**Hand-over note: visit to a drone training school for spray contractors**

The school teaches on full sprayers and keeps wrecking them. It wants a trainer that handles the same: a folding six-rotor farm drone, 1,270 mm between opposite motors, with a sliding battery tray where the sprayers have their tank. With its sister schools it would take 400 a year.

What they need:

- 12 kg on the tray, packs included. Take-off mass stays within 25 kg, their licence class. Thrust is at least twice that weight.
- Students land hard. At 1.5 m/s with a full tray, their loggers show up to 35 g at the tray. Nothing may stay bent.
- Folded, it goes through a 1,000 mm van door and under a 700 mm shelf. Arms open and lock by hand and must not shake loose.
- At least 280 mm clear under the tray, for stubble.
- The packs are theirs: two six-cell packs in series, 44.4 V, each 205 x 92 x 65 mm standing on its long edge, with QS10-S plugs. They are changed without tools, and a tray pulled in a hurry must not drop out.
- IP33 for the central electronics. It flies in drizzle and light spray.
- Two M12 sockets giving 12 V, 2.5 A in all, for lamps and loggers.
- A broken arm is changed with hand tools, leaving the other five alone.

Works cost should stay under 2,800 euros without packs and transmitter.

We are an ordinary light-engineering firm. We cut, bend, weld, turn and mill, and we buy in mouldings, castings, forgings, pressings, extrusions, composites, printed parts, circuit boards, springs and surface finishes from the usual trade suppliers.

---

At 25 kg the craft weighs 245 N, or 41 N a rotor in hover. Six motors on a 1,270 mm circle stand 635 mm from their neighbours. Propellers of 23 inches sweep 584 mm and leave 51 mm between discs. A 24 inch set would leave 25, too little for flexing arms and blades.

I drive each hub directly with a bought outrunner: 180 rpm/V, 1.5 N m rated, 3 N m peak. Hovering at 41 N takes 326 W in ideal flow, so about 465 W at 70% efficiency. At 3,650 rpm that is 1.2 N m, inside the rating. The structure is sized for 118 N a rotor. To reach that at 3 N m and 6,200 rpm (1.95 kW) the propeller would have to be 82% efficient, so I expect about 100 N in practice.

**Where to break the arm**

Unfolded, the blades span 1,854 mm. If the side arms hinge down beside the shell, say 130 mm from the centre, 505 mm of boom plus the motor's housing hangs below a boom plane that is 530 mm above the floor, so it strikes the ground. I fold level instead, 368 mm out. The outer 267 mm swings through 120 degrees and parks beside the next boom. With the blades laid back along the booms, the folded craft is about 870 mm across.

The joint sees 118 N x 267 mm = 31.5 N m. A toggle catch would hold that on one side, with 0.93 kN over a 34 mm sleeve, and a landing reverses the bending. I choose a hand nut that surrounds the joint. It runs on a square thread of 4 mm pitch for under three turns, then slides back clear of the hinge. Hand torque alone does not preload the faces enough for full thrust, so the nut is also a close sleeve, 0.08 mm loose on the tongue's flange, and bridges the split. A spring strip clicks into 16 notches in it, at about 1 N m a notch, to keep vibration from turning it. A tolerance ring grips the 5 mm pivot pin with about 2 N m and holds a loose arm where it is put.

The booms are 30 x 1 tube. At the mouth of a side boom's clamp the moment is 118 N x 527 mm = 62 N m. On a section modulus of 639 mm3 that is 97 MPa, against 240 for 6061-T6. Carbon would save about 0.3 kg of the booms' 0.7 kg. The take-off limit does not need that and the cost aim does not like it, so the booms are stock aluminium tube, sawn and drilled in a jig.

Each boom sits in a slit block, 40 mm high, bolted between two 2 mm plates of 7075. The blocks are the web of the frame. With the plates' mid-planes 42 mm apart, 62 N m becomes 1.5 kN in each plate.

Most pieces of an arm are needed at least 2,400 times a year. That pays for a die for the motor housing, which has a socket, a controller bay, ribs and bosses in one piece. The fold sockets and nuts are mostly round, so they are turned and then milled. The shell is two ABS mouldings. Thermoformed halves would need their screw posts and seal groove added by hand.

**The landing that trainees make**

At 35 g, 12 kg (120 N) on the tray becomes 4,200 N. The packs stand 130 mm wide between guides 146 mm apart, so the 3 mm tray sees 4,200 x (2 x 146 - 130) / 8 = 85 N m. Over its 204 mm length that is 278 MPa. 6061 would yield, so the tray is 7075-T6 (480 MPa), hard anodised to slide in its aluminium guides.

The guides stand on two rails, whose ends sit in brackets on two crossbars between the legs. The rear crossbar takes 1,175 N from each rail, 83 mm from the leg. In 16 x 2 tube with hinged ends that is 356 MPa, so it is 7075 too. The rails are solid 12 mm bar in the same alloy. With hinged ends, 77 N m on 170 mm3 gives 454 MPa, and 472 across the guide bolts' holes, which lie in the neutral plane. A 12 x 2.5 tube would reach 514 MPa, over yield. The tray, straps, guides and rails bring 0.75 kg of their own, which takes the solid rails to 82 N m and 500 MPa, over yield too. So each bracket must take 4 N m by resisting tilt, or 250 N on its two screws across the 16 mm crossbar. That is to be tested, but even so it leaves 478 MPa against 480. The rails need 14 mm bar, which would see about 315 MPa with hinged ends, and larger seats and brackets.

Legs straight from the frame plates would pierce the shell. I hang them from level braces between the booms, which sets their tops 290 mm apart and leaves the tray free. They splay to skids 504 mm apart. They are bent, so they are 6061, which bends more readily than 7075. If the feet slide freely, a rear leg sees 1,175 N x 89 mm on 464 mm3, or 225 MPa against 240, from the tray's load alone. Stopping from 1.5 m/s at a steady 35 g takes 3.3 mm, and foam pads with a 9 mm wall go round the heels. Of the legs' last 15 MPa, the 0.75 kg that lands with the packs takes 14 at 35 g, and the rest of the 11 kg airframe adds 5 at only 1 g. They need a larger tube, which adds mass, and clamps, sleeves, bolts and pads to fit it. How hard the airframe is stopped has to be measured first: if it too met 35 g, a rear leg would carry 2,119 N and need 786 mm3 where it has 464. Glass-filled nylon half-clamps join the legs to braces and crossbars; they mould without slides and grip without welding heat.

A sprung plunger in the right guide locks the tray at home. If it also had to catch the drawn tray, a knob held out would let the tray drop. So a second plunger, in the left guide, rides on the tray's other edge and falls into a notch when the tray is drawn 130 mm. The tray comes right out only if that knob is pulled. A spring force of 4 N moves the 6 g pin its 3.5 mm in about 3 ms, and in a pull at 1 m/s the notch stands open to it for 8 ms. Each edge has only its own plunger's notch, or taking the tray out would need a hand on each knob and a third to draw it.

**Dry electronics, quiet compass**

Rubber collars seal the booms, a cord seals the rim, and a split gland closes round the battery leads. Four drains of 2 mm stay under the 2.5 mm probe of IP3X.

Six motors at 57 A draw 342 A at the peak, within the plugs' 400 A. Plus and minus leads run side by side to limit their field at the compass. The 12 V sockets have their own 3 A converter, with a fuse for each outlet, so a shorted lamp cannot take down the flight controller. That controller rides on four gel mounts of 0.3 N/mm. With 118 g on them it swings at 16 Hz, well under the 47 Hz of the slowest hover.

Each arm's leads lie in a loose twist inside the boom and cross the fold in a braided sleeve, through an opening that passes the power plug.

Arms, frame and landing gear are built separately. The arms slide into the finished frame, the lower shell goes on over the battery leads, then come the canopy, the gear and last the propellers. To change an arm I take off the canopy, pull its two plugs, and undo one locating screw, two clamp bolts and two strap screws. For the two front arms the board under the satellite receiver has to come off first, since it lies over their power plugs.

**Against the brief**

- Motor spacing: met, 1,270 mm.
- Take-off mass: not shown yet. I budgeted 9.5 kg without packs. With its aluminium pieces the craft adds up to nearer 11 kg, which gives 23 kg with a full tray. The heavier gear and the fuse come on top. To be added up with them in, then weighed.
- Thrust of twice the weight: about 2.4 times expected. To be tested.
- 35 g landing: missed by the legs, not shown for the rails, the rest to be tested. The tray has margin while its load is spread as wide as the packs. The rails stay under yield only if their brackets resist tilting, the legs have no margin, the airframe's own deceleration loads the legs further, and the guides' lips may bed in slightly. All that came of keeping the gear slim, so legs and rails have to grow before the drop test.
- Folded size: met, about 870 mm wide and 592 high.
- Locking by hand: met. Whether the nut stays tight in vibration, and how stiff the fold is at full thrust, are to be tested.
- Ground clearance: met, 321 mm under the guide seats.
- Packs: size and change without tools met. Strapped, they are 135 mm wide in 146, and the left plunger catches the tray at 130 mm even if the right knob is held out. At 1 m/s a full tray brings 6 J to that 4 mm pin, whose bending has still to be worked out. How hard a jerk its pin stands is then to be tested.
- IP33: to be tested on the shell. The motors are open for cooling and rely on varnished windings.
- 12 V sockets: met, 3 A.
- Arm change: met, with hand tools.
- Cost: not costed, so the 2,800 euros stay open until bought parts and our own hours are priced. Stock tube, six identical outer booms and the cast housings serve it.

Two more trade-offs are mine. The drives have no main fuse, because one that blew would drop the craft. A short could then start a fire, so the link between the packs needs a fuse that carries the 342 A peak and blows only on a dead short, which would starve the motors anyway. That need is missed so far. The fuse has to be chosen by its time curve and by what the school's own packs drive into a short, and its stiff holder needs a place in the link that does not widen the loop of the leads under the compass. The leads still leave an estimated 6 microtesla at the compass in hover, and five times that at the peak, which the flight controller must correct by throttle. Whether it can at full throttle is to be tested.

The model that follows still lacks the new legs, the thicker rails and the fuse. We will not release it to the school until all three are in.

design.py (build123d, millimetres) builds the pieces and their assembly, and ends with product, the parts list, where each made piece names the folder of its shop programs. Its other words: bodies: what moves as one, the first standing still; joins: how the copies of a body hold; joints: a tree, each at 0 in the pose drawn; stops: copies that meet at the end of a range; cables: drawn only; order: each copy with the way it comes from, and how far; show: about six seconds of the product at work; carries: the load of its use; yearly: how many are made in a year; spec: the ratings, loads, sizes and flows of such a product; drives: what moves each axis; tools: tool points with their payload; balances: it walks, flies, swims or balances. Part 1 of 4:

FILE: design.py
"""Folding six-rotor farm drone, trainer version with a sliding battery tray. The nose points to -y."""
import math
from functools import cache

from build123d import *


# ---------------------------------------------------------------- layout; heights count from the plane of the booms
ARMS = range(6)
ARM_STEP = 60
MOTOR_R = 635
BOOM_D, BOOM_WALL = 30, 1
ROTOR_POSE = (2, 0, -1, -3, -8, 2)
CLEAR = {3: 3.4, 4: 4.5, 5: 5.5}  # ISO 273 clearance holes
PITCH = {3: 0.5, 4: 0.7, 5: 0.8, 6: 1}
PIN_D, PIN_PRESS, PIN_SPRING = 3, 0.02, 0.06  # holes are so much under a dowel, and a spring pin is drawn so much over its hole
PIN_PILOT = (2.8, 0.5)  # the drill that goes before the reamer, and how much deeper
PEG_HOLE = 3.1  # in a boom, for the screw or pin that clocks it


def polar(r, angle, side=0.0):
    """The point r out along that bearing and so far to its left."""
    c, s = math.cos(math.radians(angle)), math.sin(math.radians(angle))
    return r * c - side * s, r * s + side * c


def four(x, y):
    return [(x, y), (-x, y), (-x, -y), (x, -y)]


def all_round(quarter):
    """An outline that is symmetric about both axes, from the corners of its first quarter."""
    half = [*quarter, *((-x, *rest) for x, *rest in quarter[::-1])]
    return [*half, *((-x, -y, *rest) for x, y, *rest in half)]


def tan(degrees):
    return math.tan(math.radians(degrees))


# ---------------------------------------------------------------- shell
SHELL_WALL = 2.2
WAIST_R, FACET_R, NOSE_Y = 116, 164, 182  # walls at the side booms, at the slanted booms, and at both ends
SHELL_PLAN = all_round([(WAIST_R, 30, 30), (136, 72, 30), (*polar(FACET_R, 60, -60), 24), (*polar(FACET_R, 60, 30), 14), (38, NOSE_Y, 24)])  # x, y, radius
CANOPY_DRAFT, CANOPY_RIM, CANOPY_INNER_DRAFT, CREASE_R = 4, 3, 2.5, 4.5
STATIONS = (0, 30, 60, 90, 120, 150)  # x of the heights in each row below
HOOD = [(-195, 1, 1, 1, 0, -4, -14), (-160, 23, 23, 22, 21, 14, 0), (-125, 43, 42, 39, 35, 25, 8), (-90, 56, 55, 52, 44, 31, 12),
        (-55, 64, 63, 59, 51, 35, 14), (-20, 66, 65, 62, 55, 38, 16), (15, 66, 65, 62, 55, 39, 17), (50, 65, 64, 61, 54, 39, 17)]  # y, heights
HUMP = [(10, 48, 48, 48, 47, 41, 20), (46, 51, 51, 51, 49, 42, 21), (82, 53, 53, 52, 50, 42, 21), (118, 56, 55, 52, 47, 38, 18),
        (154, 54, 53, 49, 42, 31, 11), (190, 44, 42, 37, 29, 17, -1)]
CRESCENT_Z, HOOD_BACK_Y, SADDLE_Z, HUMP_FOOT_Y, HUMP_SLOPE = 62, -4, 36, 52, 36
SCOOP_STEPS = [(86, 68, SADDLE_Z), (90, 79, 44)]  # half width, back wall, floor
SCOOP_DRAFT, SCOOP_R, SCOOP_ROOT_R, SCOOP_LIP_R = 8, 9, 2.5, 1
BELLY_DEPTH, BELLY_DRAFT, BELLY_RIM, BELLY_INNER_DRAFT, BELLY_R = 36, 5, 4, 1.5, 8
CHIN_Y, CHIN_SLOPE = 142, 20
SEAL_D, SEAL_INSET, GROOVE_W, GROOVE_DEPTH = 1.5, 2, 1.8, 1.2
CANOPY_POSTS = [*four(119, 84), (0, 152), (0, -152)]
POST_Z, POST_D, POST_BORE, POST_FLOOR, POST_SPIGOT, BOSS_D, BOSS_DRAFT = 15, 11, 7, 2.5, 1, 8, 1
INSERT_L, INSERT_HOLE = 6, 4  # for heat-set M3 inserts
COLLAR_D, COLLAR_T, COLLAR_SEAT_D, COLLAR_GROOVE, COLLAR_LIP_D, COLLAR_LIP_T = 46, 4, 38, 4.6, 43, 2
RUBBER_SQUEEZE, COLLAR_SQUEEZE = 0.4, 0.7  # on the diameter
TAIL_HOLE_D, TAIL_HOLE_X, TAIL_HOLE_Z = 11, 12, -11  # status lens and USB port
TAIL_FLANGE_D, TAIL_FLANGE_T, TAIL_SHANK_L, LAMP_D = 15, 1.6, 7, 7
USB_BORE, USB_L = 8, 14
PORTS, PORT_D, PORT_NUT_ROOM = [(16, 92), (-16, 92)], 12, 15  # M12 panel sockets
PORT_BORE, PORT_DROP, PORT_STUD = 10, 11, 10
PORT_CAP_DEPTH, PORT_CAP_WALL, PORT_CAP_SQUEEZE = 5, 1.7, 0.7
AERIALS, AERIAL_D, AERIAL_L = [(104, 50), (-104, 50)], 8, 60  # they hang from the floor, under the metal plates and beside the packs
AERIAL_THREAD, AERIAL_PITCH, AERIAL_STUD, AERIAL_PLUG, COAX_D = 6, 0.75, 7, (3.5, 8), 1.8
LEAD_X, LEAD_Y, LEAD_D = 9, 14, 8.5  # 6 AWG battery leads
LEADS = [(-LEAD_X, LEAD_Y), (LEAD_X, LEAD_Y)]
LEAD_WINDOW, GLAND = (42, 22, 6), (68, 32, 12)  # the window passes the battery plugs, and a split gland shuts it
GLAND_SCREWS, GLAND_BOSS_H = [(-28, LEAD_Y), (28, LEAD_Y)], 8
DRAINS, DRAIN_D = four(44, 112), 2  # they let water out, and the outside pressure in to the barometer

# ---------------------------------------------------------------- centre frame
PLATE_T = 2
CLAMP_H, CLAMP_W, CLAMP_L, CLAMP_SLIT = 20, 46, 40, 1.5  # half height; one slit block holds each boom and ties the plates together
SIDE_CLAMP_R, SLANT_CLAMP_R = 88, 132
CLAMP_BOLT_X, CLAMP_BOLT_Y, CLAMP_THREAD = 15, 18.5, 9.5
CLAMP_WAIST, CLAMP_WAIST_L, CLAMP_WAIST_R = 35, 22, 8.5
CLAMP_NECK_D, CLAMP_NECK_L, CLAMP_NECK_R = 34, 17, 8  # beyond the locating screw the waist is round, for lightness
CLAMP_NECK_X = (CLAMP_WAIST_L - CLAMP_NECK_L) / 2
CLAMP_LIP, CLAMP_LIP_BORE, PEG_AT = 2, 26, 10  # the boom stops on the lip; its locating hole, from its end
FOOT_PINS, HEAD_PIN, CLAMP_PIN_L, FOOT_PIN_PLAY, HEAD_PIN_PLAY = [(15, 11), (-15, -11)], (15, -11), 8, 0.04, 0.2
BUNG_AT, BUNG_T, BUNG_LAND, BUNG_CORE, BUNG_SQUEEZE = PEG_AT + 7, 6, 2, 26, 0.6  # the rubber plug in each inner boom, just beyond the locating hole
POWER_LEAD_D, SIGNAL_LEAD_D, SIGNAL_LEAD_Z = 4, 3, 5
LOBE_W, LOBE_END = 26, CLAMP_L / 2 + 0.5
PLATE_PLAN = all_round([(SIDE_CLAMP_R + LOBE_END, LOBE_W, 4), (96, 58, 20), (*polar(SLANT_CLAMP_R + LOBE_END, 60, -LOBE_W), 4),
                        (*polar(SLANT_CLAMP_R + LOBE_END, 60, LOBE_W), 4), (22, 131, 20)])
HATCH_PLAN = all_round([(56, 20, 12), (48, 56, 12), (22, 72, 12)])
PLUG_BAY_W, PLUG_BAY_REACH, PLUG_BAY_R, PLUG_BAY_BLEND = 24, 27, 8, 3  # the hatch has a bay over each pod plug, which reaches so far past the board's edge
FLOOR_WINDOWS = [(0, -58, 44, 92), (0, 56, 44, 44), *((x, y, 40, 44) for x, y in four(52, 55)), (49, 0, 22, 44), (-49, 0, 22, 44)]  # x, y, width and length; they lighten the bottom plate
FLOOR_WINDOW_R = 10
STANDOFFS, STANDOFF_THREAD = [*four(86, 56), (0, 122), (0, -122)], 10
BOARD_Z, BOARD_T, BOARD_X, BOARD_Y, BOARD_SLANT_R = -10, 2, 37, 62, 60
BOARD_POSTS, SPACER_D, SPACER_BORE = four(29, 23), 6, 3.2
XT60_PITCH, XT60_W, XT60_H, XT60_NOSE, XT60_SET_BACK, XT60_PLUG_L = 7.2, 15.6, 8.2, 7.5, 8, 16  # Amass XT60
XT60_PIN_HOLE, XT60_POST_HOLE, LEAD_HOLE, PLUG_GRIP = 2.7, 4.5, 6, 0.02
XT60_TAB_HOLE, XT60_TABS = 1.8, [(6, -6.75), (6, 6.75)]  # the lying socket's two solder tabs, from its pins
PLUG_Z = BOARD_Z + BOARD_T + XT60_H / 2
SPARE_Y, AUX_HOLE = (-51, -39, 39, 51), 1.4
AUX_PADS = [[(side * 20, 34), (side * 14, 34)] for side in (-1, 1)]  # fused plus and minus, for the power module and for the port converter
FUSES, FUSE_PINS, FUSE_PIN_HOLE = [(-20, -14), (20, -14)], (0, 7.6, 26.6, 34.2), 2  # 6.3 x 32 ceramic cartridges; the pins of their Littelfuse 102 clips, along y
# The controller floats on four gel bobbins of 0.3 N/mm. With its stainless deck it weighs 118 g and swings at 16 Hz, a third of the slowest hover (47 Hz), of which a seventh gets through.
DECK_Z, DECK_W, DECK_L, DECK_T = 10, 68, 60, 1.5
DAMPER_D, DAMPER_WAIST, DAMPER_H, DAMPER_STUD, DAMPER_THREAD = 8, 6, 8, 5, 4
DECK_SPACER_L = DECK_Z - DAMPER_H - BOARD_Z - BOARD_T
FOAM_W, FOAM_L, FOAM_T, FOAM_R = 38, 51, 3, 4
CONTROLLER, SIGNAL_Y, SIGNAL_Z = (40, 53, 17), (-14, 0, 14), 9
SIGNAL_PLUG, SIGNAL_KEY, SIGNAL_SOCKET = (10, 7, 4), (2, 1), 6  # length, width and height; its key; how deep it goes in
BELLY_SOCKET_X, BELLY_SOCKET_Z, SUPPLY_SOCKET_Z, GNSS_SOCKET_Y = (13.5, -13.5, 4.5, -4.5), 4.5, 12, -6
SHIELD_Z, SHIELD_T, SHIELD_POSTS = 36, 1.6, [(-64, -34), (-22, -81), (22, -81), (64, -34)]
SHIELD_PLAN = [(-70, -38), (-25, -87), (25, -87), (70, -38), (70, -28), (24, -12), (-24, -12), (-70, -28)]
GNSS_D, GNSS_H, GNSS_Y = 54, 14, -46
POWER_MODULE, CONVERTER, RADIO, MODULE_Y = (40, 26, 14), (30, 26, 14), (36, 22, 12), 102
MODULE_X, CONVERTER_X, SOCKET_Z = -17, 21, 6
MODULE_INLET_X, MODULE_OUTLET_X, CONVERTER_INLET_X, CONVERTER_OUTLET_X = -12, 5, 9, (0, -9)  # from each unit's middle
POWER_PLUG, POWER_PITCH, POWER_SOCKET = (12, 7, 5), 3, 6  # length, width and height; between its two poles; how deep it goes in

# ---------------------------------------------------------------- fold; lengths along the boom count from the split
SPLIT_R, FOLD = 368, 120
# The pivot pin's knurl bites into the fork's upper cheek and holds about 10 N m. The pin stands on a floor in the lower cheek, and the lock nut covers its top
PIVOT_Y, PIVOT_D, PIVOT_L, PIVOT_KNURL_L, PIVOT_FLOOR = 12, 5, 20, 4, -9.5
PIVOT_PILOT, KNOCK_OUT_D = (4.8, 0.5), 3  # the drill that goes before the reamer, and how much deeper; the hole for a drift
# A tolerance ring sits fast in the tongue. Its greased waves press on the hard pin with 2 N m of friction, so that nothing rubs on aluminium
BUSH_D, BUSH_L, BUSH_T, BUSH_RIM, BUSH_WAVES, BUSH_SQUEEZE = 6, 11, 0.2, 1, 8, 0.1
KNUCKLE_R, KNUCKLE_BLEND, KNUCKLE_ROOM, KNUCKLE_ENVELOPE = 4.5, 5.2, 8.4, 36.4
TONGUE_W, TONGUE_PLAY, TONGUE_STEP_Y, TONGUE_STEP_R = 12, 0.1, -1, 3.2
WAY_D, WAY_Y, WAY_CHAMFER, WAY_MOUTH = 19, -4, 1, 21.4  # passes an XT60 plug
SLEEVE_D, SOCKET_BORE, SOCKET_FLOOR, FORK_L, TONGUE_L = 34, 30.1, 11, 50, 70
SLIT_W, SLIT_L = 2, 18
FORK_PIN_X, TONGUE_PIN_X, SOCKET_PIN_L = -36, 45, 4  # short pins from each side leave the boom's bore free
SOCKET_PIN_HEAD, SOCKET_PIN_SUNK = 5, 0.2  # their bright heads lie just under the sleeve's face, so that the nut slides over them
SOCKET_PIN_SINK = SOCKET_PIN_HEAD + 2 * SOCKET_PIN_SUNK
LOCK_THREAD, LOCK_ROOT, LOCK_PITCH, LOCK_GROOVE, LOCK_PLAY, LOCK_THREAD_L = 39.2, 36.8, 4, 2.2, 0.2, 11  # coarse square thread
NUT_D, NUT_BAND_D, NUT_BAND, NUT_L, NUT_X = 43, 41, 5, 41, -13
NUT_THREAD_L, NUT_RELIEF, NUT_LIP, NUT_LIP_BORE = 12, 6, 5, 34.3
NUT_BORE, NUT_ROOT, NUT_RELIEF_D = LOCK_ROOT + LOCK_PLAY, LOCK_THREAD + LOCK_PLAY, LOCK_THREAD + LOCK_PLAY + 0.1
FLUTES, FLUTE_D, FLUTE_DEPTH, FLUTE_FROM = 16, 8, 0.8, 7
FLANGE_D, FLANGE_L, FLANGE_CHAMFER, LIP_CHAMFER = NUT_BORE - 0.08, NUT_X + NUT_L - NUT_LIP, 0.4, 0.3  # the nut's lip bears on the flange
# The spring plate is a strip round the flange. Its two noses click into notches in the nut, with 40 N each: 1 N m to turn the nut a notch, tight or slack
SPRING_T, SPRING_W, SPRING_X, SPRING_SEAT_D, SPRING_SEAT_W = 0.4, 8, 15.5, 32.8, 8.2
SPRING_NOSE_R, SPRING_OPENING, SPRING_PRELOAD, SPRING_PIN_PROUD = 2, 90, 0.1, 1.3
NOTCH_DEPTH, NOTCH_L = 0.5, 34  # one under each flute, and as round
SPRING_GRIP = 0.04  # it is formed so much closer than its seat
SPRING_R = SPRING_SEAT_D / 2 - SPRING_GRIP
SPRING_NOSE_X = NUT_BORE / 2 + NOTCH_DEPTH + SPRING_PRELOAD - SPRING_T - SPRING_NOSE_R
SPRING_RAMP = math.degrees(math.acos((SPRING_R - SPRING_NOSE_R) / SPRING_NOSE_X))
RING_D, RING_T, RING_EAR_W, RING_EAR_Z, RING_SCREW_Z, RING_SLIT, BLEND_R = 38, 9, 10, -27, -23.4, 1.5, 2.2
RING_X = (1 - FORK_L, TONGUE_L - 1 - RING_T)
NUT_TRAVEL = RING_X[1] - NUT_X - NUT_L
HOSE_D, CLIP_WALL, CLIP_W, CLIP_Z = 8, 1, 7, -33  # a P-clip under each side arm, for the sprayer's hose
EDGE = 0.5  # lead-in chamfers

# ---------------------------------------------------------------- drive pod; lengths count from the motor's axis
POD_D, POD_TOP, POD_BOTTOM, POD_DRAFT = 73, 4, -17, 2
POD_NOSE_X, POD_NOSE_W, POD_NOSE_R, POD_NECK_X, POD_NECK_W, POD_BLEND_R = 47, 44, 7, -43, 35, 6
POD_SOCKET_D, POD_MOUTH_X, POD_BAND_D, POD_BAND_W = 36, -83, 38, 5
POD_FAIRING, POD_FAIRING_T, POD_GUARD, POD_GUARD_Y = [(-61, 17), (-15, 32)], 3.6, (9, 4), 17.5  # webs from socket to body, and ribs beside the lamp
POD_PEG_X, POD_PEG_Z, POD_PEG_BOSS = -54, 20, 8  # the screw that clocks the pod and keeps it on its boom
POD_WALL, POD_DECK, POD_FLOOR_X, POD_WAY, POD_WAY_Z = 2.5, 3, -44, (21, 12), -6  # the way passes an XT60 plug
POD_EAR_W, POD_EAR_GAP, POD_EAR_X, POD_EAR_Z, POD_SCREW_X, POD_SCREW_Z, POD_SEAT_Y, POD_SEAT_D = 13, 3.4, (-82, -58), -25, (-76, -65), -21, 6, 6
POD_SLIT, POD_SLIT_SAW, POD_SLIT_END = 1.5, 50, (-62, -37)  # the slit, its saw and where the saw's centre stops
COVER_T, COVER_SCREWS, COVER_BOSS_D, COVER_THREAD = 1.5, four(21, 23), 7, 7.5
LAMP_W, LAMP_H, LAMP_L = 28, 9, 10
ESC, ESC_X, CAPACITOR = (50, 32, 6), 9, (8, 14)
PHASE_SLOT, PHASE_D, PHASE_X, PHASE_Y = (17, 6), 3.6, (-5, 0, 5), 25
PHASE_PLUG, PHASE_PLUG_L, PHASE_NOSE, PHASE_SOCKET_L = (20, 8), 16, 6, 7  # an MR60 pair, which lies on the controller and is plugged by hand before the cover goes on
PHASE_LOOP_Y, PHASE_LOOP_R, PHASE_BEND_R = -7, (19, 15, 11), 3 * PHASE_D  # the motor's three flying leads lie in a loop round this point
PHASE_PLUG_X, PHASE_PLUG_Z = PHASE_LOOP_R[1], POD_BOTTOM + ESC[2] + PHASE_PLUG[1] / 2
PHASE_SEAT, PHASE_LIP = (23, 11), 0.8  # the grommet's slot in the deck
MOTOR_D, MOTOR_TOP, MOTOR_BASE_D, MOTOR_BASE_T, MOTOR_SCREWS = 70, 35, 68, 5, four(14, 14)
MOTOR_PAD_D, MOTOR_PAD_H = 9, 1  # pads under the deck keep the motor screws' tips 1 inside the motor's base and 1.5 from its winding
STATOR_D, STATOR_H, STATOR_Z, STATOR_SLOTS, MAGNETS, CARRIER_D = 62, 15, 13, 24, 28, 28
BELL_Z, BELL_WALL, BELL_CAP_T, MAGNET_T, COIL_Z = 13, 1.2, 4, 2.3, 9.5
VENTS, VENT_W, VENT_Z, VENT_DEPTH = 10, 14, 7.5, 5  # in the carrier's rim, under the bell
SHAFT_D, BEARING_D, BEARING_W, BEARING_Z, PILOT_D, PILOT_H = 10, 22, 6, (7, 22), 6, 4  # 6900 bearings
HUB_PIVOT_X, HUB_END_R, HUB_BASE_T, HUB_BLOCK, HUB_CAP_T, HUB_SCREWS = 20, 11, 9, (18, 28, 8), 2, four(4.5, 9)
HUB_WAIST_D, HUB_BLOCK_R, HUB_WINDOW = 35, 2, 4.4
# The blade's shoulder screw is piloted in hub and cap. Its shoulder bears on 31 mm2: 160 MPa when tightened to 5 N m
SHOULDER_D, SHOULDER_PILOT, SHOULDER_THREAD_L, SHOULDER_PLAY = 8, 2, 6.5, 0.05
SHOULDER_L = SHOULDER_PILOT + HUB_BLOCK[2] + HUB_CAP_T
WASHER_D, WASHER_BORE, WASHER_T = 16, 8.4, 1.6  # nylon washer under the blade
DISC_D, DISC_BORE, DISC_T, DISC_FREE, DISC_FITTED = 16, 8.2, 0.4, 0.9, 0.6  # DIN 2093 C disc spring over it, 145 N as fitted
PROP_R, ROOT_W, ROOT_T, ROOT_L = 292, 21, HUB_BLOCK[2] - WASHER_T - DISC_FITTED, 16
BLADE = [(30, 19, 9.5, 0, 5), (38, 22, 11, 3, 5), (48, 36, 13, 10, 5), (60, 47, 15, 15, 5), (76, 51, 16, 18, 4.8), (100, 50, 16, 17, 4.5), (130, 47, 15, 15, 4), (165, 42, 14, 12, 3.4),
         (200, 36, 12, 10, 2.8), (235, 30, 10, 9, 2.3), (262, 25, 8, 8, 1.9), (280, 20, 6, 7, 1.5), (PROP_R, 13, 3, 7, 1.1)]  # radius, chord, nose ahead, pitch, thickness
BLADE_CONING = 0.6

# ---------------------------------------------------------------- cross supports
SUPPORT_R, SUPPORT_T, SUPPORT_W, SUPPORT_GAP, SUPPORT_SCREW_Y = 222, 10, 50, 0.5, 21.5
STRAP_D, STRAP_EAR_Z, SADDLE_EAR_Z, SADDLE_FOOT_W, SADDLE_FOOT_Z, BRACE_PIN_Y, SADDLE_THREAD = 35, 4, -8, 35, -24, 12, 9.2
BRACE_D, EYE_T, EYE_BACK, EYE_L, EYE_SHOULDER = 18, 6, 7, 11, 16
BRACE_WALL, SPIGOT_L, SPIGOT_BORE, SPIGOT_PIN_AT = 1, 16, 12, 8
BRACE_Z = SADDLE_FOOT_Z - EYE_T / 2
BRACE_SPAN = SUPPORT_R - 2 * BRACE_PIN_Y * math.cos(math.radians(30))
TEE_WALL, TEE_GAP, TEE_WEB, TEE_LUG, TEE_PAD_D, TEE_SEAT, TEE_DRAFT = 3, 0.3, 3.5, 7, 9, 12.6, 1  # the T clamps' halves and bolts
TEE_POCKET, TEE_POCKET_DEPTH = 5.8, 1.5  # six-sided seats that keep the nuts from turning

# ---------------------------------------------------------------- landing gear and tray
# It is sized for a landing at 1.5 m/s with 12 kg on the tray, which then meets up to 35 g. The legs reach 225 MPa from that alone if the feet slide;
# with hinged ends the rails reach 472 and the crossbars 356 from that alone, and so both are of 7075, which yields at 480.
# The mass of tray, guides and rails takes the rails to 500, so their brackets have to resist tilting.
LANDING_G = 35
LEG_D, LEG_BEND_R, LEG_ON_BRACE = 20, 40, 154
LEG_WALL, SKID_WALL, BAR_WALL = 2, 1.2, 2
KNEE_Z, SKID_Z, SPLAY, RAKE, SKID_L = -137, -511, 16, 19, 290
PAD_D, PAD_STRETCH, PAD_RISE, PAD_RUN = 38, 0.6, 4, 48
COUPLER_D, COUPLER_BORE, COUPLER_L, COUPLER_BOLT = 24, 20.25, 50, 12
ARM_Z = PAD_D / 2 - SKID_Z
LEG_X, LEG_Y = SUPPORT_R + polar(LEG_ON_BRACE, 120)[0], BRACE_PIN_Y + polar(LEG_ON_BRACE, 120)[1]
LEG_TOP_Z = BRACE_Z - BRACE_D / 2 - 0.5
LEG_WAY = Vector(tan(SPLAY), tan(RAKE), -1).normalized()
BAR_D, BAR_Z, BAR_SET_BACK = 16, -201, 13
RAIL_D, RAIL_X, RAIL_SET_BACK = 12, 80, 10
BRACKET_L, BRACKET_H, BRACKET_DEPTH, BRACKET_SCREW_X, BRACKET_SOCKET = 48, 16, 20, 19.5, RAIL_D + 0.2
SEAT_H, SEAT_L, SEAT_W, SEAT_UNDER, SEAT_BORE, SEAT_FLANGE, SEAT_Y = 10, 14, 15, 8, 12.1, 5, 104
GUIDE_IN, GUIDE_OUT, GUIDE_H, GUIDE_L, GUIDE_Y = -7, 14, 10, 224, 20
GUIDE_SLOT, GUIDE_SLOT_DEPTH, GUIDE_FLARE, GUIDE_FLARE_L, GUIDE_SCREW_X, STOP_X = 3.4, 8.4, 2, 10, 10, -3.5  # groove, its mouth, and the end stop
TRAY_W, TRAY_L, TRAY_T, TRAY_TRAVEL = 162, 204, 3, 250
TRAY_RAMP, TRAY_CHAMFER, TRAY_CORNER_R = (4, 10), 0.8, 1.6  # the rear corners lead the tray in and push the latch back
STRAP_X, STRAP_Y, STRAP_SLOT, WEBBING = 68.5, 72, (28, 5), (25, 2.5)  # the slots lie outside two 22 Ah packs on edge, 130 wide together
LATCH_Y, LATCH_PIN_D, LATCH_THREAD, LATCH_THREAD_L, LATCH_REACH, LATCH_STROKE = -70, 4, 6, 12, 4.5, 5  # index plungers: the right guide's locks the tray at home, and the left guide's catches it when drawn
LATCH_HEX, LATCH_KNOB = (8, 4), (12, 9)
LATCH_PLAY, LATCH_LEAD_IN = 0.6, 0.5  # on each side of the pin with the tray on its stops, twice what stops, plunger and notch stray together; the chamfer at the notch's mouth
LATCH_NOTCH, OUT_STOP, OUT_STOP_FLAT, OUT_STOP_RAMP = (LATCH_PIN_D + 2 * LATCH_PLAY, 5), 130, 12, 14  # notches that lock the tray at home and catch it when drawn
CATCH_RIDE = LATCH_THREAD_L + LATCH_REACH - RAIL_X - GUIDE_OUT + TRAY_W / 2  # so far the left plunger's pin is pushed back while it rides on the tray's edge
GUIDE_Z, TRAY_Y = BAR_Z + SEAT_H + GUIDE_H / 2, GUIDE_Y + SEAT_Y - PIN_D / 2 - TRAY_L / 2
TRAY_Z = GUIDE_Z - GUIDE_SLOT / 2
BATTERY_PLUG, BATTERY_POLE_X = (34, 50, 15), 8  # QS10-S with its cap; its flat side is plus
BATTERY_PLUG_X, BATTERY_PLUG_Y = 87, (-10, -20)


def on_leg(z):
    """The axis of the right rear leg at a height below its knee."""
    return Vector(LEG_X, LEG_Y, KNEE_Z) + LEG_WAY * ((z - KNEE_Z) / LEG_WAY.Z)


BAR_X, BAR_Y = on_leg(BAR_Z).X, on_leg(BAR_Z).Y
SKID_X = on_leg(SKID_Z).X
LEG_TEE = dict(run_d=BRACE_D, run_l=44, branch_d=LEG_D, branch_l=88, lean=0, bolt_at=72)
BAR_TEE = dict(run_d=LEG_D, run_l=44, branch_d=BAR_D, branch_l=36, lean=math.degrees(math.asin(LEG_WAY.X)), bolt_at=27)

UP = (Align.CENTER, Align.CENTER, Align.MIN)
DOWN = (Align.CENTER, Align.CENTER, Align.MAX)


def is_side(k):
    return k % 3 == 0


def clamp_of(k):
    return SIDE_CLAMP_R if is_side(k) else SLANT_CLAMP_R


def wall_of(k):
    return WAIST_R if is_side(k) else FACET_R


def root_of(k):
    return clamp_of(k) - CLAMP_L / 2 + CLAMP_LIP


def board_edge_of(k):
    return BOARD_X if is_side(k) else BOARD_SLANT_R


def facing(point, way):
    """A place whose z axis points that way."""
    return Plane(origin=point, z_dir=way).location


def rounded_outline(corners):
    """A polygon from rows of x, y and the radius at that corner."""
    with BuildSketch() as outline:
        Polygon(*[c[:2] for c in corners], align=None)
        for x, y, radius in corners:
            if radius:
                fillet(outline.vertices().sort_by_distance((x, y, 0))[0], radius)
    return outline.sketch


def turned(profile, axis=Axis.Z):
    """A solid of revolution from rows of diameter and place along the axis."""
    with BuildPart() as body:
        with BuildSketch(Plane.XZ):
            Polygon(*[(d / 2, at) if axis == Axis.Z else (at, d / 2) for d, at in profile], align=None)
        revolve(axis=axis)
    return body.part


def bore(d, point, way, depth, tip=False):
    """Cuts a hole into the part in hand, from a point along a direction; tip: the narrower core hole goes three pitches deeper."""
    with Locations(facing(point, way)):
        Cylinder(d / 2, depth, align=UP, mode=Mode.SUBTRACT)
        if tip:
            core = d - PITCH[d]
            with Locations((0, 0, depth)):
                Cylinder(core / 2, 3 * PITCH[d], align=UP, mode=Mode.SUBTRACT)


def cross_hole(d, point, way, length):
    bore(d, Vector(point) - Vector(way) * length / 2, way, length)


# ================================================================ shell
@cache
def shell_plan(inset=0.0):
    with BuildSketch() as plan:
        add(rounded_outline(SHELL_PLAN))
        if inset:
            offset(amount=-inset)
    return plan.sketch


def crown(rows, wall):
    """The solid under an arched roof through rows of heights, or under the inner face of its wall."""
    arches = []
    for k, (y, *heights) in enumerate(rows):
        fore, aft = rows[max(k - 1, 0)], rows[min(k + 1, len(rows) - 1)]
        half = []
        for i, (x, z) in enumerate(zip(STATIONS, heights)):
            inner, outer = max(i - 1, 0), min(i + 1, len(heights) - 1)
            across = (heights[outer] - heights[inner]) / (STATIONS[outer] - STATIONS[inner]) if i else 0
            along = (aft[i + 1] - fore[i + 1]) / (aft[0] - fore[0])
            half.append((x, y, z - wall * math.hypot(1, across, along)))
        arch = [(-x, y, z) for x, y, z in half[:0:-1]] + half
        foot = [arch[-1], (STATIONS[-1], y, -BELLY_DEPTH), (-STATIONS[-1], y, -BELLY_DEPTH), arch[0]]
        arches.append(Wire([Edge.make_spline(arch, parameters=list(range(len(arch)))), *map(Edge.make_line, foot, foot[1:])]))
    return Solid.make_loft(arches)


def lobe(rows, side_view, wall):
    """Hood or hump: the shell's walls under an arched roof, rounded where they meet, within an outline of y, z and radius."""
    with BuildPart() as body:
        extrude(shell_plan(CANOPY_RIM if wall else 0.0), amount=CRESCENT_Z + 15, taper=CANOPY_INNER_DRAFT if wall else CANOPY_DRAFT)
        add(crown(rows, wall), mode=Mode.INTERSECT)
        roof = max((f for f in body.faces() if f.normal_at().Z > 0.5), key=lambda f: f.area)
        fillet([e for e in roof.edges() if e.length < 1.5 * WAIST_R], CREASE_R - wall)
        with BuildSketch(Plane.YZ):
            add(rounded_outline(side_view))
        extrude(amount=NOSE_Y, both=True, mode=Mode.INTERSECT)
    return body.part


def scoop_step(half_width, end, floor, wall):
    """The room over one step of the scoop, blended where its floor meets its walls."""
    mouth = HUMP_FOOT_Y - 12
    with BuildPart() as step:
        with BuildSketch(Plane.XY.offset(floor - wall)):
            with Locations((0, (mouth + end) / 2)):
                RectangleRounded(2 * (half_width + wall), end - mouth + 2 * wall, SCOOP_R + wall)
        extrude(amount=CRESCENT_Z + wall - floor, taper=-SCOOP_DRAFT)
        fillet(step.edges().group_by(Axis.Z)[0], SCOOP_ROOT_R + wall)
    return step.part


@cache
def canopy_body(wall=0.0):
    """The canopy as a solid, or with a wall the room under it."""
    far, top, fall = NOSE_Y + 20, CRESCENT_Z + 15, 40
    crescent, saddle, saddle_y = CRESCENT_Z - wall, SADDLE_Z - wall, HUMP[0][0] + 2
    back, foot = HOOD_BACK_Y - wall * tan(22.5), HUMP_FOOT_Y + wall * tan(HUMP_SLOPE / 2)
    hood = lobe(HOOD, [(-far, -5, 0), (back + fall, -5, 0), (back + fall, crescent - fall, 0), (back, crescent, 2 * CREASE_R - wall), (-far, crescent, 0)], wall)
    hump = lobe(HUMP, [(saddle_y, -5, 0), (far, -5, 0), (far, top, 0), (foot + (top - saddle) / tan(HUMP_SLOPE), top, 0), (foot, saddle, 2 * CREASE_R + wall), (saddle_y, saddle, 0)], wall)
    with BuildPart() as body:
        add([hood, hump])
        for step in SCOOP_STEPS:
            add(scoop_step(*step, wall), mode=Mode.SUBTRACT)
        if not wall:
            fillet(body.edges(Select.NEW), SCOOP_LIP_R)
    return body.part


@cache
def belly_body(wall=0.0):
    """The lower shell as a solid, or with a wall the room in it."""
    depth, far = BELLY_DEPTH - wall, NOSE_Y + 10
    chin = CHIN_Y - wall * tan(CHIN_SLOPE / 2)
    rise = (far - chin) * tan(CHIN_SLOPE)
    with BuildPart() as body:
        extrude(shell_plan(BELLY_RIM if wall else 0.0), amount=-BELLY_DEPTH - 2, taper=BELLY_INNER_DRAFT if wall else BELLY_DRAFT)
        with BuildSketch(Plane.YZ):
            add(rounded_outline([(-far, 1, 0), (-far, rise - depth, 0), (-chin, -depth, 40 - wall), (chin, -depth, 40 - wall), (far, rise - depth, 0), (far, 1, 0)]))
        extrude(amount=NOSE_Y, both=True, mode=Mode.INTERSECT)
        under = [f for f in body.faces() if f.normal_at().Z < -0.5]
        fillet([e for f in under for e in f.edges() if sum(e in g.edges() for g in under) == 1], BELLY_R - wall)
    return body.part


def collar_seats():
    """The six round openings that the two shell halves leave for the collars."""
    return [Solid.make_cylinder(COLLAR_SEAT_D / 2, 12, Plane((*polar(wall_of(k) - 8, ARM_STEP * k), 0), z_dir=(*polar(1, ARM_STEP * k), 0))) for k in ARMS]


def canopy_bosses():
    """Bosses for the inserts, from the lower shell's posts up into the roof."""
    height, seat = CRESCENT_Z - POST_Z, INSERT_L + 1
    boss = turned([(INSERT_HOLE, 0), (BOSS_D, 0), (BOSS_D + height * tan(BOSS_DRAFT), height), (INSERT_HOLE - (height - seat) * tan(BOSS_DRAFT), height), (INSERT_HOLE, seat)])
    return [Pos(x, y, POST_Z) * boss for x, y in CANOPY_POSTS]


@cache
def canopy_room():
    with BuildPart() as room:
        add(canopy_body(SHELL_WALL))
        add(canopy_bosses(), mode=Mode.SUBTRACT)
    return room.part


def make_canopy():
    with BuildPart() as canopy:
        add(canopy_body())
        add(canopy_room(), mode=Mode.SUBTRACT)
        add(collar_seats(), mode=Mode.SUBTRACT)
    return canopy.part


def belly_posts():
    """Hollow posts for the screws into canopy and frame, and the gland's bosses: their outsides, and the wells and holes that open downward."""
    posts, wells = [], []
    for spots, seat, spigot in ((CANOPY_POSTS, POST_Z, POST_SPIGOT), (STANDOFFS, -CLAMP_H - PLATE_T, 0)):
        foot = -BELLY_DEPTH - 1
        flare = 2 * (seat - foot) * tan(BOSS_DRAFT)
        cup = [(POST_D, seat + spigot), (BOSS_D + 0.3, seat + spigot), (BOSS_D + 0.3, seat)] if spigot else [(POST_D, seat)]
        post = turned([(0, foot), (POST_D + flare, foot), *cup, (0, seat)])
        well = turned([(0, foot), (POST_BORE + flare, foot), (POST_BORE, seat - POST_FLOOR), (CLEAR[3], seat - POST_FLOOR), (CLEAR[3], seat), (0, seat)])
        posts += [Pos(*spot) * post for spot in spots]
        wells += [Pos(*spot) * well for spot in spots]
    top = GLAND_BOSS_H - BELLY_DEPTH
    posts += [Pos(*spot) * turned([(0, foot), (BOSS_D + 0.4, foot), (BOSS_D, top), (0, top)]) for spot in GLAND_SCREWS]
    wells += [Solid.make_cylinder(INSERT_HOLE / 2, top - foot, Plane((*spot, foot))) for spot in GLAND_SCREWS]
    return posts, wells


def floor_holes():
    with BuildPart() as holes:
        with BuildSketch(Plane.XY.offset(-BELLY_DEPTH - 1)):
            with Locations(*PORTS):
                Circle((PORT_D + 0.3) / 2)
            with Locations(*AERIALS):
                Circle((AERIAL_THREAD + 0.3) / 2)
            with Locations(*DRAINS):
                Circle(DRAIN_D / 2)
            with Locations((0, LEAD_Y)):
                RectangleRounded(*LEAD_WINDOW)
        extrude(amount=SHELL_WALL + 1)
    return holes.solids()


def seal_groove():
    with BuildPart() as groove:
        with BuildSketch():
            add(shell_plan(SEAL_INSET - GROOVE_W / 2))
            add(shell_plan(SEAL_INSET + GROOVE_W / 2), mode=Mode.SUBTRACT)
        extrude(amount=-GROOVE_DEPTH)
    return groove.part


def tail_place(side):
    """On the tail's drafted wall, z outward."""
    lean = math.radians(BELLY_DRAFT)
    return facing((side * TAIL_HOLE_X, NOSE_Y + TAIL_HOLE_Z * math.tan(lean), TAIL_HOLE_Z), (0, math.cos(lean), -math.sin(lean)))


@cache
def belly_moulding():
    posts, wells = belly_posts()
    with BuildPart() as envelope:
        add(belly_body())
        extrude(shell_plan(), amount=2 * POST_Z)
    with BuildPart() as shell:
        add(belly_body())
        add(belly_body(SHELL_WALL), mode=Mode.SUBTRACT)
        add([post & envelope.part for post in posts])
        add([*wells, *floor_holes(), *collar_seats(), seal_groove()], mode=Mode.SUBTRACT)
    return shell.part


def make_lower_shell():
    with BuildPart() as shell:
        add(belly_moulding())
        with Locations(tail_place(1), tail_place(-1)):
            Cylinder(TAIL_HOLE_D / 2, 2 * BELLY_RIM + 2, mode=Mode.SUBTRACT)
    return shell.part


def rim_seal(k):
    """The length of cord in the rim's groove from collar k to the next."""
    rim = shell_plan(SEAL_INSET).wire()
    ends = [rim.param_at_point((*polar(wall_of(j) - SEAL_INSET, ARM_STEP * j, way * COLLAR_SEAT_D / 2), 0)) for j, way in ((k, 1), (k + 1, -1))]
    path = rim.trim(min(ends), max(ends))
    with BuildPart() as cord:
        with BuildSketch(Plane(path @ 0, z_dir=path % 0)):
            Circle(SEAL_D / 2)
        sweep(path=path)
    return cord.part


def make_side_seal():
    return rim_seal(2)


def make_end_seal():
    return rim_seal(1)


def make_arm_collar():
    bore_d, seat, lip = BOOM_D - COLLAR_SQUEEZE, COLLAR_SEAT_D + COLLAR_SQUEEZE, -COLLAR_GROOVE - COLLAR_LIP_T
    with BuildPart() as collar:
        add(turned([(bore_d, lip), (COLLAR_LIP_D, lip), (COLLAR_LIP_D, -COLLAR_GROOVE), (seat, -COLLAR_GROOVE), (seat, 0), (COLLAR_D, 0), (COLLAR_D, COLLAR_T), (bore_d, COLLAR_T)], Axis.X))
        fillet(collar.edges().filter_by(GeomType.CIRCLE).group_by(Axis.X)[-1].sort_by(SortBy.RADIUS)[-1], COLLAR_T - 1)
    return collar.part


def make_status_lens():
    with BuildPart() as lens:
        Cylinder(TAIL_FLANGE_D / 2, TAIL_FLANGE_T, align=UP)
        fillet(lens.edges().sort_by(Axis.Z)[-1], 1)
        with BuildSketch():
            Circle(TAIL_HOLE_D / 2 - 0.05)
        extrude(amount=-TAIL_SHANK_L, taper=0.6)
        with BuildSketch(Plane.XY.offset(-TAIL_SHANK_L)):
            Circle(LAMP_D / 2 + 0.1)
        extrude(amount=TAIL_SHANK_L, taper=0.6, mode=Mode.SUBTRACT)
    return lens.part


def rubber_cap(d, spigot, depth):
    with BuildPart() as cap:
        Cylinder(d / 2, 2, align=UP)
        fillet(cap.edges().sort_by(Axis.Z)[-1], 1)
        Cylinder(spigot / 2, depth, align=DOWN)
        chamfer(cap.edges().sort_by(Axis.Z)[0], EDGE)
    return cap.part


def make_usb_cap():
    return rubber_cap(TAIL_FLANGE_D + 2, USB_BORE + RUBBER_SQUEEZE, 3)


def make_port_cap():
    """Its hollow spigot is squeezed by a fifth of its wall."""
    spigot = PORT_BORE + PORT_CAP_SQUEEZE
    with BuildPart() as cap:
        add(rubber_cap(PORT_D + 4, spigot, PORT_CAP_DEPTH))
        Cylinder(spigot / 2 - PORT_CAP_WALL, PORT_CAP_DEPTH, align=DOWN, mode=Mode.SUBTRACT)
    return cap.part


# ================================================================ centre frame
def on_clamps(spots):
    """Where these points of a root clamp lie on the plates, arm by arm."""
    return [polar(clamp_of(k) + x, ARM_STEP * k, y) for k in ARMS for x, y in spots]


CLAMP_HOLES = four(CLAMP_BOLT_X, CLAMP_BOLT_Y)
SLIT_SIDE, SOLID_SIDE = CLAMP_HOLES[:2], CLAMP_HOLES[2:]
PEG = (CLAMP_LIP + PEG_AT - CLAMP_L / 2, 0)


def hatch_outline():
    with BuildSketch() as hatch:
        add(rounded_outline(HATCH_PLAN))
        for k in ARMS:
            with Locations(polar(board_edge_of(k), ARM_STEP * k)):
                RectangleRounded(2 * PLUG_BAY_REACH, PLUG_BAY_W, PLUG_BAY_R, rotation=ARM_STEP * k)
        offset(amount=PLUG_BAY_BLEND)
        offset(amount=-PLUG_BAY_BLEND)
    return hatch.sketch


def make_top_plate():
    with BuildPart() as plate:
        with BuildSketch():
            add(rounded_outline(PLATE_PLAN))
            add(hatch_outline(), mode=Mode.SUBTRACT)
        extrude(amount=PLATE_T)
        with Locations(*on_clamps(CLAMP_HOLES)):
            Hole(CLEAR[4] / 2)
        with Locations(*STANDOFFS, *on_clamps([PEG]), *SHIELD_POSTS):
            Hole(CLEAR[3] / 2)
        with Locations(*on_clamps([HEAD_PIN])):
            Hole((PIN_D + HEAD_PIN_PLAY) / 2)
    return plate.part


def make_bottom_plate():
    with BuildPart() as plate:
        with BuildSketch():
            add(rounded_outline(PLATE_PLAN))
            with Locations((0, LEAD_Y)):
                RectangleRounded(*LEAD_WINDOW, mode=Mode.SUBTRACT)
            with Locations(*PORTS):
                Circle(PORT_NUT_ROOM / 2, mode=Mode.SUBTRACT)
            for x, y, width, length in FLOOR_WINDOWS:
                with Locations((x, y)):
                    RectangleRounded(width, length, FLOOR_WINDOW_R, mode=Mode.SUBTRACT)
        extrude(amount=PLATE_T)
        with Locations(*on_clamps(CLAMP_HOLES)):
            Hole(CLEAR[4] / 2)
        with Locations(*STANDOFFS, *BOARD_POSTS):
            Hole(CLEAR[3] / 2)
        with Locations(*on_clamps(FOOT_PINS)):
            Hole((PIN_D + FOOT_PIN_PLAY) / 2)
    return plate.part


def make_controller_deck():
    with BuildPart() as deck:
        with BuildSketch():
            RectangleRounded(DECK_W, DECK_L, 5)
        extrude(amount=DECK_T)
        with Locations(*BOARD_POSTS):
            Hole(CLEAR[3] / 2)
    return deck.part


def make_controller_pad():
    with BuildPart() as pad:
        with BuildSketch():
            RectangleRounded(FOAM_W, FOAM_L, FOAM_R)
        extrude(amount=FOAM_T)
    return pad.part


def clamp_waists():
    with BuildSketch() as waists:
        with Locations(*[(0, side * (CLAMP_WAIST + CLAMP_WAIST_L) / 2) for side in (1, -1)]):
            RectangleRounded(CLAMP_WAIST_L, CLAMP_WAIST_L, CLAMP_WAIST_R)
    return waists.sketch


def make_root_clamp():
    """The boom comes in from +x as far as the lip, and two bolts draw the slit at +y shut on it."""
    mouth, lip = CLAMP_L / 2, CLAMP_LIP - CLAMP_L / 2
    with BuildPart() as clamp:
        Box(CLAMP_L, CLAMP_W, 2 * CLAMP_H)
        extrude(clamp_waists(), amount=CLAMP_H, both=True, mode=Mode.SUBTRACT)
        with BuildSketch():
            with Locations((CLAMP_NECK_X, (CLAMP_NECK_D + CLAMP_W) / 2)):
                RectangleRounded(CLAMP_NECK_L, CLAMP_W, CLAMP_NECK_R)
        revolve(axis=Axis.X, mode=Mode.SUBTRACT)
        add(turned([(0, mouth), (SOCKET_BORE + 2 * EDGE, mouth), (SOCKET_BORE, mouth - EDGE), (SOCKET_BORE, lip), (CLAMP_LIP_BORE, lip), (CLAMP_LIP_BORE, -mouth), (0, -mouth)], Axis.X), mode=Mode.SUBTRACT)
        Box(CLAMP_L, CLAMP_W, CLAMP_SLIT, align=(Align.CENTER, Align.MIN, Align.CENTER), mode=Mode.SUBTRACT)
        for spot in SLIT_SIDE:
            bore(CLEAR[4], (*spot, 0), (0, 0, 1), CLAMP_H)
            bore(4, (*spot, 0), (0, 0, -1), CLAMP_H)
        for spot in SOLID_SIDE:
            cross_hole(4 - PITCH[4], (*spot, 0), (0, 0, 1), 2 * CLAMP_H)
            for end in (1, -1):
                bore(4, (*spot, end * CLAMP_H), (0, 0, -end), CLAMP_THREAD)
        bore(3, (*PEG, 0), (0, 0, 1), CLAMP_H)
        for spot, end in [*((spot, -1) for spot in FOOT_PINS), (HEAD_PIN, 1)]:
            for d, deeper in ((PIN_D - PIN_PRESS, 0), PIN_PILOT):
                bore(d, (*spot, end * CLAMP_H), (0, 0, -end), CLAMP_PIN_L - PLATE_T + deeper)
    return clamp.part


def make_frame_damper():
    """A bought bobbin, with a stud below and a thread above."""
    floor = DAMPER_H - DAMPER_THREAD
    return turned([(0, -DAMPER_STUD), (3, -DAMPER_STUD), (3, 0), (DAMPER_D, 0), (DAMPER_D, 1), (DAMPER_WAIST, DAMPER_H / 2), (DAMPER_D, DAMPER_H - 1), (DAMPER_D, DAMPER_H),
                   (3, DAMPER_H), (3, floor), (0, floor)])


def make_boom_plug():
    """Keeps the boom's water out of the shell, and grips the pod's three leads. The knife cuts that let it on to them are left off"""
    rib = BOOM_D - 2 * BOOM_WALL + BUNG_SQUEEZE
    with BuildPart() as plug:
        add(turned([(0, -BUNG_T / 2), (BUNG_CORE, -BUNG_T / 2), (rib, -BUNG_LAND / 2), (rib, BUNG_LAND / 2), (BUNG_CORE, BUNG_T / 2), (0, BUNG_T / 2)]))
        with Locations((XT60_PITCH / 2, PLUG_Z), (-XT60_PITCH / 2, PLUG_Z)):
            Hole((POWER_LEAD_D - RUBBER_SQUEEZE) / 2)
        with Locations((0, SIGNAL_LEAD_Z)):
            Hole((SIGNAL_LEAD_D - RUBBER_SQUEEZE) / 2)
    return plug.part


def make_standoff():
    with BuildPart() as post:
        with BuildSketch():
            RegularPolygon(5.5 / 2, 6, major_radius=False)
        extrude(amount=CLAMP_H, both=True)
        for end in (1, -1):
            bore(3, (0, 0, end * CLAMP_H), (0, 0, -end), STANDOFF_THREAD, tip=True)
    return post.part


def board_outline():
    slant = lambda x: (BOARD_SLANT_R - x / 2) / math.cos(math.radians(30))
    return all_round([(BOARD_X, slant(BOARD_X)), (2 * (BOARD_SLANT_R - BOARD_Y * math.cos(math.radians(30))), BOARD_Y)])

def make_distribution_board():
    with BuildPart() as board:
        with BuildSketch():
            Polygon(*board_outline(), align=None)
            with Locations(*BOARD_POSTS):
                Circle(SPACER_BORE / 2, mode=Mode.SUBTRACT)
            with Locations(*LEADS):
                Circle(LEAD_HOLE / 2, mode=Mode.SUBTRACT)
            with Locations(*AUX_PADS[0], *AUX_PADS[1]):
                Circle(AUX_HOLE / 2, mode=Mode.SUBTRACT)
            with Locations(*[(x, y + pin) for x, y in FUSES for pin in FUSE_PINS]):
                Circle(FUSE_PIN_HOLE / 2, mode=Mode.SUBTRACT)
            with Locations(*[polar(board_edge_of(k) - XT60_SET_BACK, ARM_STEP * k, side * XT60_PITCH / 2) for k in ARMS for side in (1, -1)]):
                Circle(XT60_PIN_HOLE / 2, mode=Mode.SUBTRACT)
            with Locations(*[polar(board_edge_of(k) - XT60_SET_BACK + x, ARM_STEP * k, y) for k in ARMS for x, y in XT60_TABS]):
                Circle(XT60_TAB_HOLE / 2, mode=Mode.SUBTRACT)
            with Locations(*[(side * XT60_PITCH / 2, y) for y in SPARE_Y for side in (1, -1)]):
                Circle(XT60_POST_HOLE / 2, mode=Mode.SUBTRACT)
        extrude(amount=BOARD_T)
    return board.part


def make_shield_board():
    with BuildPart() as board:
        with BuildSketch():
            Polygon(*SHIELD_PLAN, align=None)
            with Locations(*SHIELD_POSTS):
                Circle(SPACER_BORE / 2, mode=Mode.SUBTRACT)
        extrude(amount=SHIELD_T)
    return board.part


# ================================================================ tubes, each along x from 0
def tube(d, wall, length, holes=()):
    """holes: place along it, diameter, direction, and whether through both walls. With a wall of 0 it is solid bar."""
    with BuildPart() as piece:
        with BuildSketch(Plane.YZ):
            Circle(d / 2)
            if wall:
                Circle(d / 2 - wall, mode=Mode.SUBTRACT)
        extrude(amount=length)
        for x, hole, way, through in holes:
            bore(hole, Vector(x, 0, 0) - Vector(way) * d / 2, way, d if through else d / 2)
    return piece.part


def inner_boom_stock(k):
    length = SPLIT_R - SOCKET_FLOOR - root_of(k)
    return BOOM_D, BOOM_WALL, length, [(PEG_AT, PEG_HOLE, (0, 0, -1), False), (length + SOCKET_FLOOR + FORK_PIN_X, PEG_HOLE, (0, 1, 0), True)]


BAR_L, RAIL_L, BRACE_L = 2 * (BAR_X - BAR_SET_BACK), 2 * (BAR_Y - RAIL_SET_BACK), BRACE_SPAN - 2 * EYE_SHOULDER
OUTER_BOOM_L = MOTOR_R + POD_FLOOR_X - SPLIT_R - SOCKET_FLOOR
BAR_BOLT_WAY = Vector(1, 0, 0).cross(LEG_WAY).normalized()
TUBES = {
    "side boom": inner_boom_stock(0),
    "slant boom": inner_boom_stock(1),
    "outer boom": (BOOM_D, BOOM_WALL, OUTER_BOOM_L, [(TONGUE_PIN_X - SOCKET_FLOOR, PEG_HOLE, (0, 1, 0), True),
                                                     *((x, PEG_HOLE, (0, 0, -1), False) for x in (SPRING_X - SOCKET_FLOOR, OUTER_BOOM_L + POD_PEG_X - POD_FLOOR_X))]),
    "brace": (BRACE_D, BRACE_WALL, BRACE_L, [(LEG_ON_BRACE - EYE_SHOULDER, CLEAR[3], (0, 1, 0), True), *((x, PEG_HOLE, (0, 0, 1), True) for x in (SPIGOT_PIN_AT, BRACE_L - SPIGOT_PIN_AT))]),
    "skid": (LEG_D, SKID_WALL, SKID_L, [(x, CLEAR[3], (0, 1, 0), True) for x in (COUPLER_BOLT, SKID_L - COUPLER_BOLT)]),
    "coupler": (COUPLER_D, (COUPLER_D - COUPLER_BORE) / 2, COUPLER_L, [(COUPLER_L / 2 + side * COUPLER_BOLT, CLEAR[3], (0, 1, 0), True) for side in (1, -1)]),
    "crossbar": (BAR_D, BAR_WALL, BAR_L, [*((BAR_L / 2 + side * (BAR_X - BAR_TEE["bolt_at"]), CLEAR[3], tuple(BAR_BOLT_WAY), True) for side in (1, -1)),
                                          *((BAR_L / 2 + side * RAIL_X + off * BRACKET_SCREW_X, CLEAR[3], (0, 1, 0), True) for side in (1, -1) for off in (1, -1))]),
    "rail": (RAIL_D, 0, RAIL_L, [(RAIL_L / 2 + GUIDE_Y + side * SEAT_Y, CLEAR[3], (0, 1, 0), True) for side in (1, -1)]),
}


def make_side_boom():
    return tube(*TUBES["side boom"])


def make_slant_boom():
    return tube(*TUBES["slant boom"])


def make_outer_boom():
    return tube(*TUBES["outer boom"])


def make_brace():
    return tube(*TUBES["brace"])


def make_skid():
    return tube(*TUBES["skid"])


def make_skid_coupler():
    return tube(*TUBES["coupler"])


def make_crossbar():
    return tube(*TUBES["crossbar"])


def make_rail():
    return tube(*TUBES["rail"])


# ================================================================ fold
FORK_OUTSIDE = [(SLEEVE_D - 2 * EDGE, -FORK_L), (SLEEVE_D, EDGE - FORK_L), (SLEEVE_D, -LOCK_THREAD_L), (LOCK_THREAD - 1, -LOCK_THREAD_L), (LOCK_THREAD, EDGE - LOCK_THREAD_L),
                (LOCK_THREAD, -1.4), (KNUCKLE_ENVELOPE, 0), (KNUCKLE_ENVELOPE, KNUCKLE_R + EDGE)]
SPRING_SEAT = (SPRING_X + SPRING_SEAT_W / 2, SPRING_X - SPRING_SEAT_W / 2)
TONGUE_OUTSIDE = [(SLEEVE_D - 2 * EDGE, TONGUE_L), (SLEEVE_D, TONGUE_L - EDGE), (SLEEVE_D, FLANGE_L), (FLANGE_D - 2 * FLANGE_CHAMFER, FLANGE_L), (FLANGE_D, FLANGE_L - FLANGE_CHAMFER),
                  (FLANGE_D, SPRING_SEAT[0]), *((SPRING_SEAT_D, x) for x in SPRING_SEAT), (FLANGE_D, SPRING_SEAT[1]),
                  (FLANGE_D, 1), (KNUCKLE_ENVELOPE, 0), (KNUCKLE_ENVELOPE, -KNUCKLE_R - EDGE)]


def thread_groove(inner, outer, start, turns):
    """The turns of a right-hand square groove about x; its near flank begins at that x on the +y side."""
    helix = Edge.make_helix(LOCK_PITCH, LOCK_PITCH, inner / 2)
    section = Face(Wire.make_polygon([(inner / 2, 0, 0), (outer / 2, 0, 0), (outer / 2, 0, LOCK_GROOVE), (inner / 2, 0, LOCK_GROOVE)]))
    turn = Solid.sweep(section, helix, is_frenet=True)
    return [Plane.YZ.offset(start + n * LOCK_PITCH) * turn for n in range(turns)]


FORK_GROOVE_X = -LOCK_THREAD_L - LOCK_PITCH - 3
FLANK_COAT = 0.02  # the nut stands tight: only the anodising lies between the loaded flanks
NUT_GROOVE_X = FORK_GROOVE_X - (LOCK_PITCH - LOCK_GROOVE) - FLANK_COAT - NUT_X


def knuckle_outline(way):
    """Seen along the pivot: butt face, knuckle and bevel of the half that lies toward way (1 or -1) of the split."""
    reach, far = LOCK_THREAD, TONGUE_L + 5
    bevel = polar(2 * (LOCK_THREAD / 2 + 2 - PIVOT_Y), 90 - way * FOLD / 2)
    with BuildSketch() as outline:
        Polygon(*[(0, PIVOT_Y), (0, -reach / 2 - 2), (way * far, -reach / 2 - 2), (way * far, PIVOT_Y + bevel[1]), (bevel[0], PIVOT_Y + bevel[1])][::way], align=None)
        with Locations((0, PIVOT_Y)):
            Circle(KNUCKLE_R)
        for angle in (-90, 90 - way * FOLD / 2):
            x, y = polar(KNUCKLE_R, angle)
            fillet(outline.vertices().sort_by_distance((x, PIVOT_Y + y, 0))[0], KNUCKLE_BLEND)
    return outline.sketch


def fold_socket(outside, way, pin_x):
    """What both halves of the fold share: the slit socket for a boom, the knuckle and the cable way."""
    mouth = outside[0][1]
    with BuildPart() as socket:
        add(turned([*outside, (0, outside[-1][1]), (0, way * SOCKET_FLOOR), (SOCKET_BORE, way * SOCKET_FLOOR), (SOCKET_BORE, mouth - way * EDGE), (SOCKET_BORE + 2 * EDGE, mouth)], Axis.X))
        extrude(knuckle_outline(way), amount=LOCK_THREAD, both=True, mode=Mode.INTERSECT)
        cross_hole(WAY_D, (0, WAY_Y, 0), (1, 0, 0), 2 * SOCKET_FLOOR + 2)
        with Locations((0, WAY_Y, 0)):
            add(turned([(0, way * WAY_CHAMFER), (WAY_D, way * WAY_CHAMFER), (WAY_D + 2 * WAY_CHAMFER, 0), (WAY_MOUTH, 0), (WAY_MOUTH, -way * SOCKET_FLOOR), (0, -way * SOCKET_FLOOR)], Axis.X), mode=Mode.SUBTRACT)
        with Locations(*[facing((pin_x, side * SLEEVE_D / 2, 0), (0, side, 0)) for side in (1, -1)]):
            CounterSinkHole(PIN_D / 2, SOCKET_PIN_SINK / 2, SOCKET_PIN_L, counter_sink_angle=90)
        with BuildSketch():
            with Locations((mouth, 0)):
                SlotOverall(2 * SLIT_L, SLIT_W)
        extrude(amount=-SLEEVE_D, mode=Mode.SUBTRACT)
    return socket.part


def make_fold_fork():
    with BuildPart() as fork:
        add(fold_socket(FORK_OUTSIDE, -1, FORK_PIN_X))
        for d, floor in ((PIVOT_D, PIVOT_FLOOR + PIVOT_PILOT[1]), (PIVOT_PILOT[0], PIVOT_FLOOR), (KNOCK_OUT_D, -LOCK_THREAD / 2)):
            bore(d, (0, PIVOT_Y, floor), (0, 0, 1), LOCK_THREAD)
        for turn in thread_groove(LOCK_ROOT, LOCK_THREAD + 1, FORK_GROOVE_X, 5):
            add(turn, mode=Mode.SUBTRACT)
        with Locations((-KNUCKLE_ROOM, 0, 0)):
            Box(2 * KNUCKLE_ROOM, LOCK_THREAD, TONGUE_W + TONGUE_PLAY, align=(Align.MIN, Align.MIN, Align.CENTER), mode=Mode.SUBTRACT)
    return fork.part


def make_fold_tongue():
    with BuildPart() as tongue:
        add(fold_socket(TONGUE_OUTSIDE, 1, TONGUE_PIN_X))
        bore(PIN_D, (SPRING_X, 0, 0), (0, 0, 1), FLANGE_D)
        with BuildSketch(Plane.YZ.offset(KNUCKLE_ROOM)):
            with Locations(*[(TONGUE_STEP_Y + BOOM_D / 2, side * (TONGUE_W + BOOM_D) / 2) for side in (1, -1)]):
                RectangleRounded(BOOM_D, BOOM_D, TONGUE_STEP_R)
        extrude(amount=-2 * KNUCKLE_ROOM, mode=Mode.SUBTRACT)
        cross_hole(BUSH_D, (0, PIVOT_Y, 0), (0, 0, 1), LOCK_THREAD)
    return tongue.part


def make_socket_pin():
    """The face of its head is on z = 0. Its grooves' ridges are drawn plain and as they sit"""
    shank = PIN_D + PIN_SPRING
    return turned([(0, 0), (SOCKET_PIN_HEAD, 0), (shank, (shank - SOCKET_PIN_HEAD) / 2), (shank, EDGE - SOCKET_PIN_L), (PIN_D - EDGE, -SOCKET_PIN_L), (0, -SOCKET_PIN_L)])


def make_pivot_pin():
    """Its tip is on z = 0. The knurl, 0.25 over the pin when free, is drawn plain and as it sits"""
    knurl, neck, tip = PIVOT_D + PIN_SPRING, PIVOT_L - PIVOT_KNURL_L, PIVOT_D - 2 * EDGE
    return turned([(0, 0), (tip, 0), (PIVOT_D, EDGE), (PIVOT_D, neck - 0.3), (knurl, neck), (knurl, PIVOT_L - EDGE), (tip, PIVOT_L), (0, PIVOT_L)])
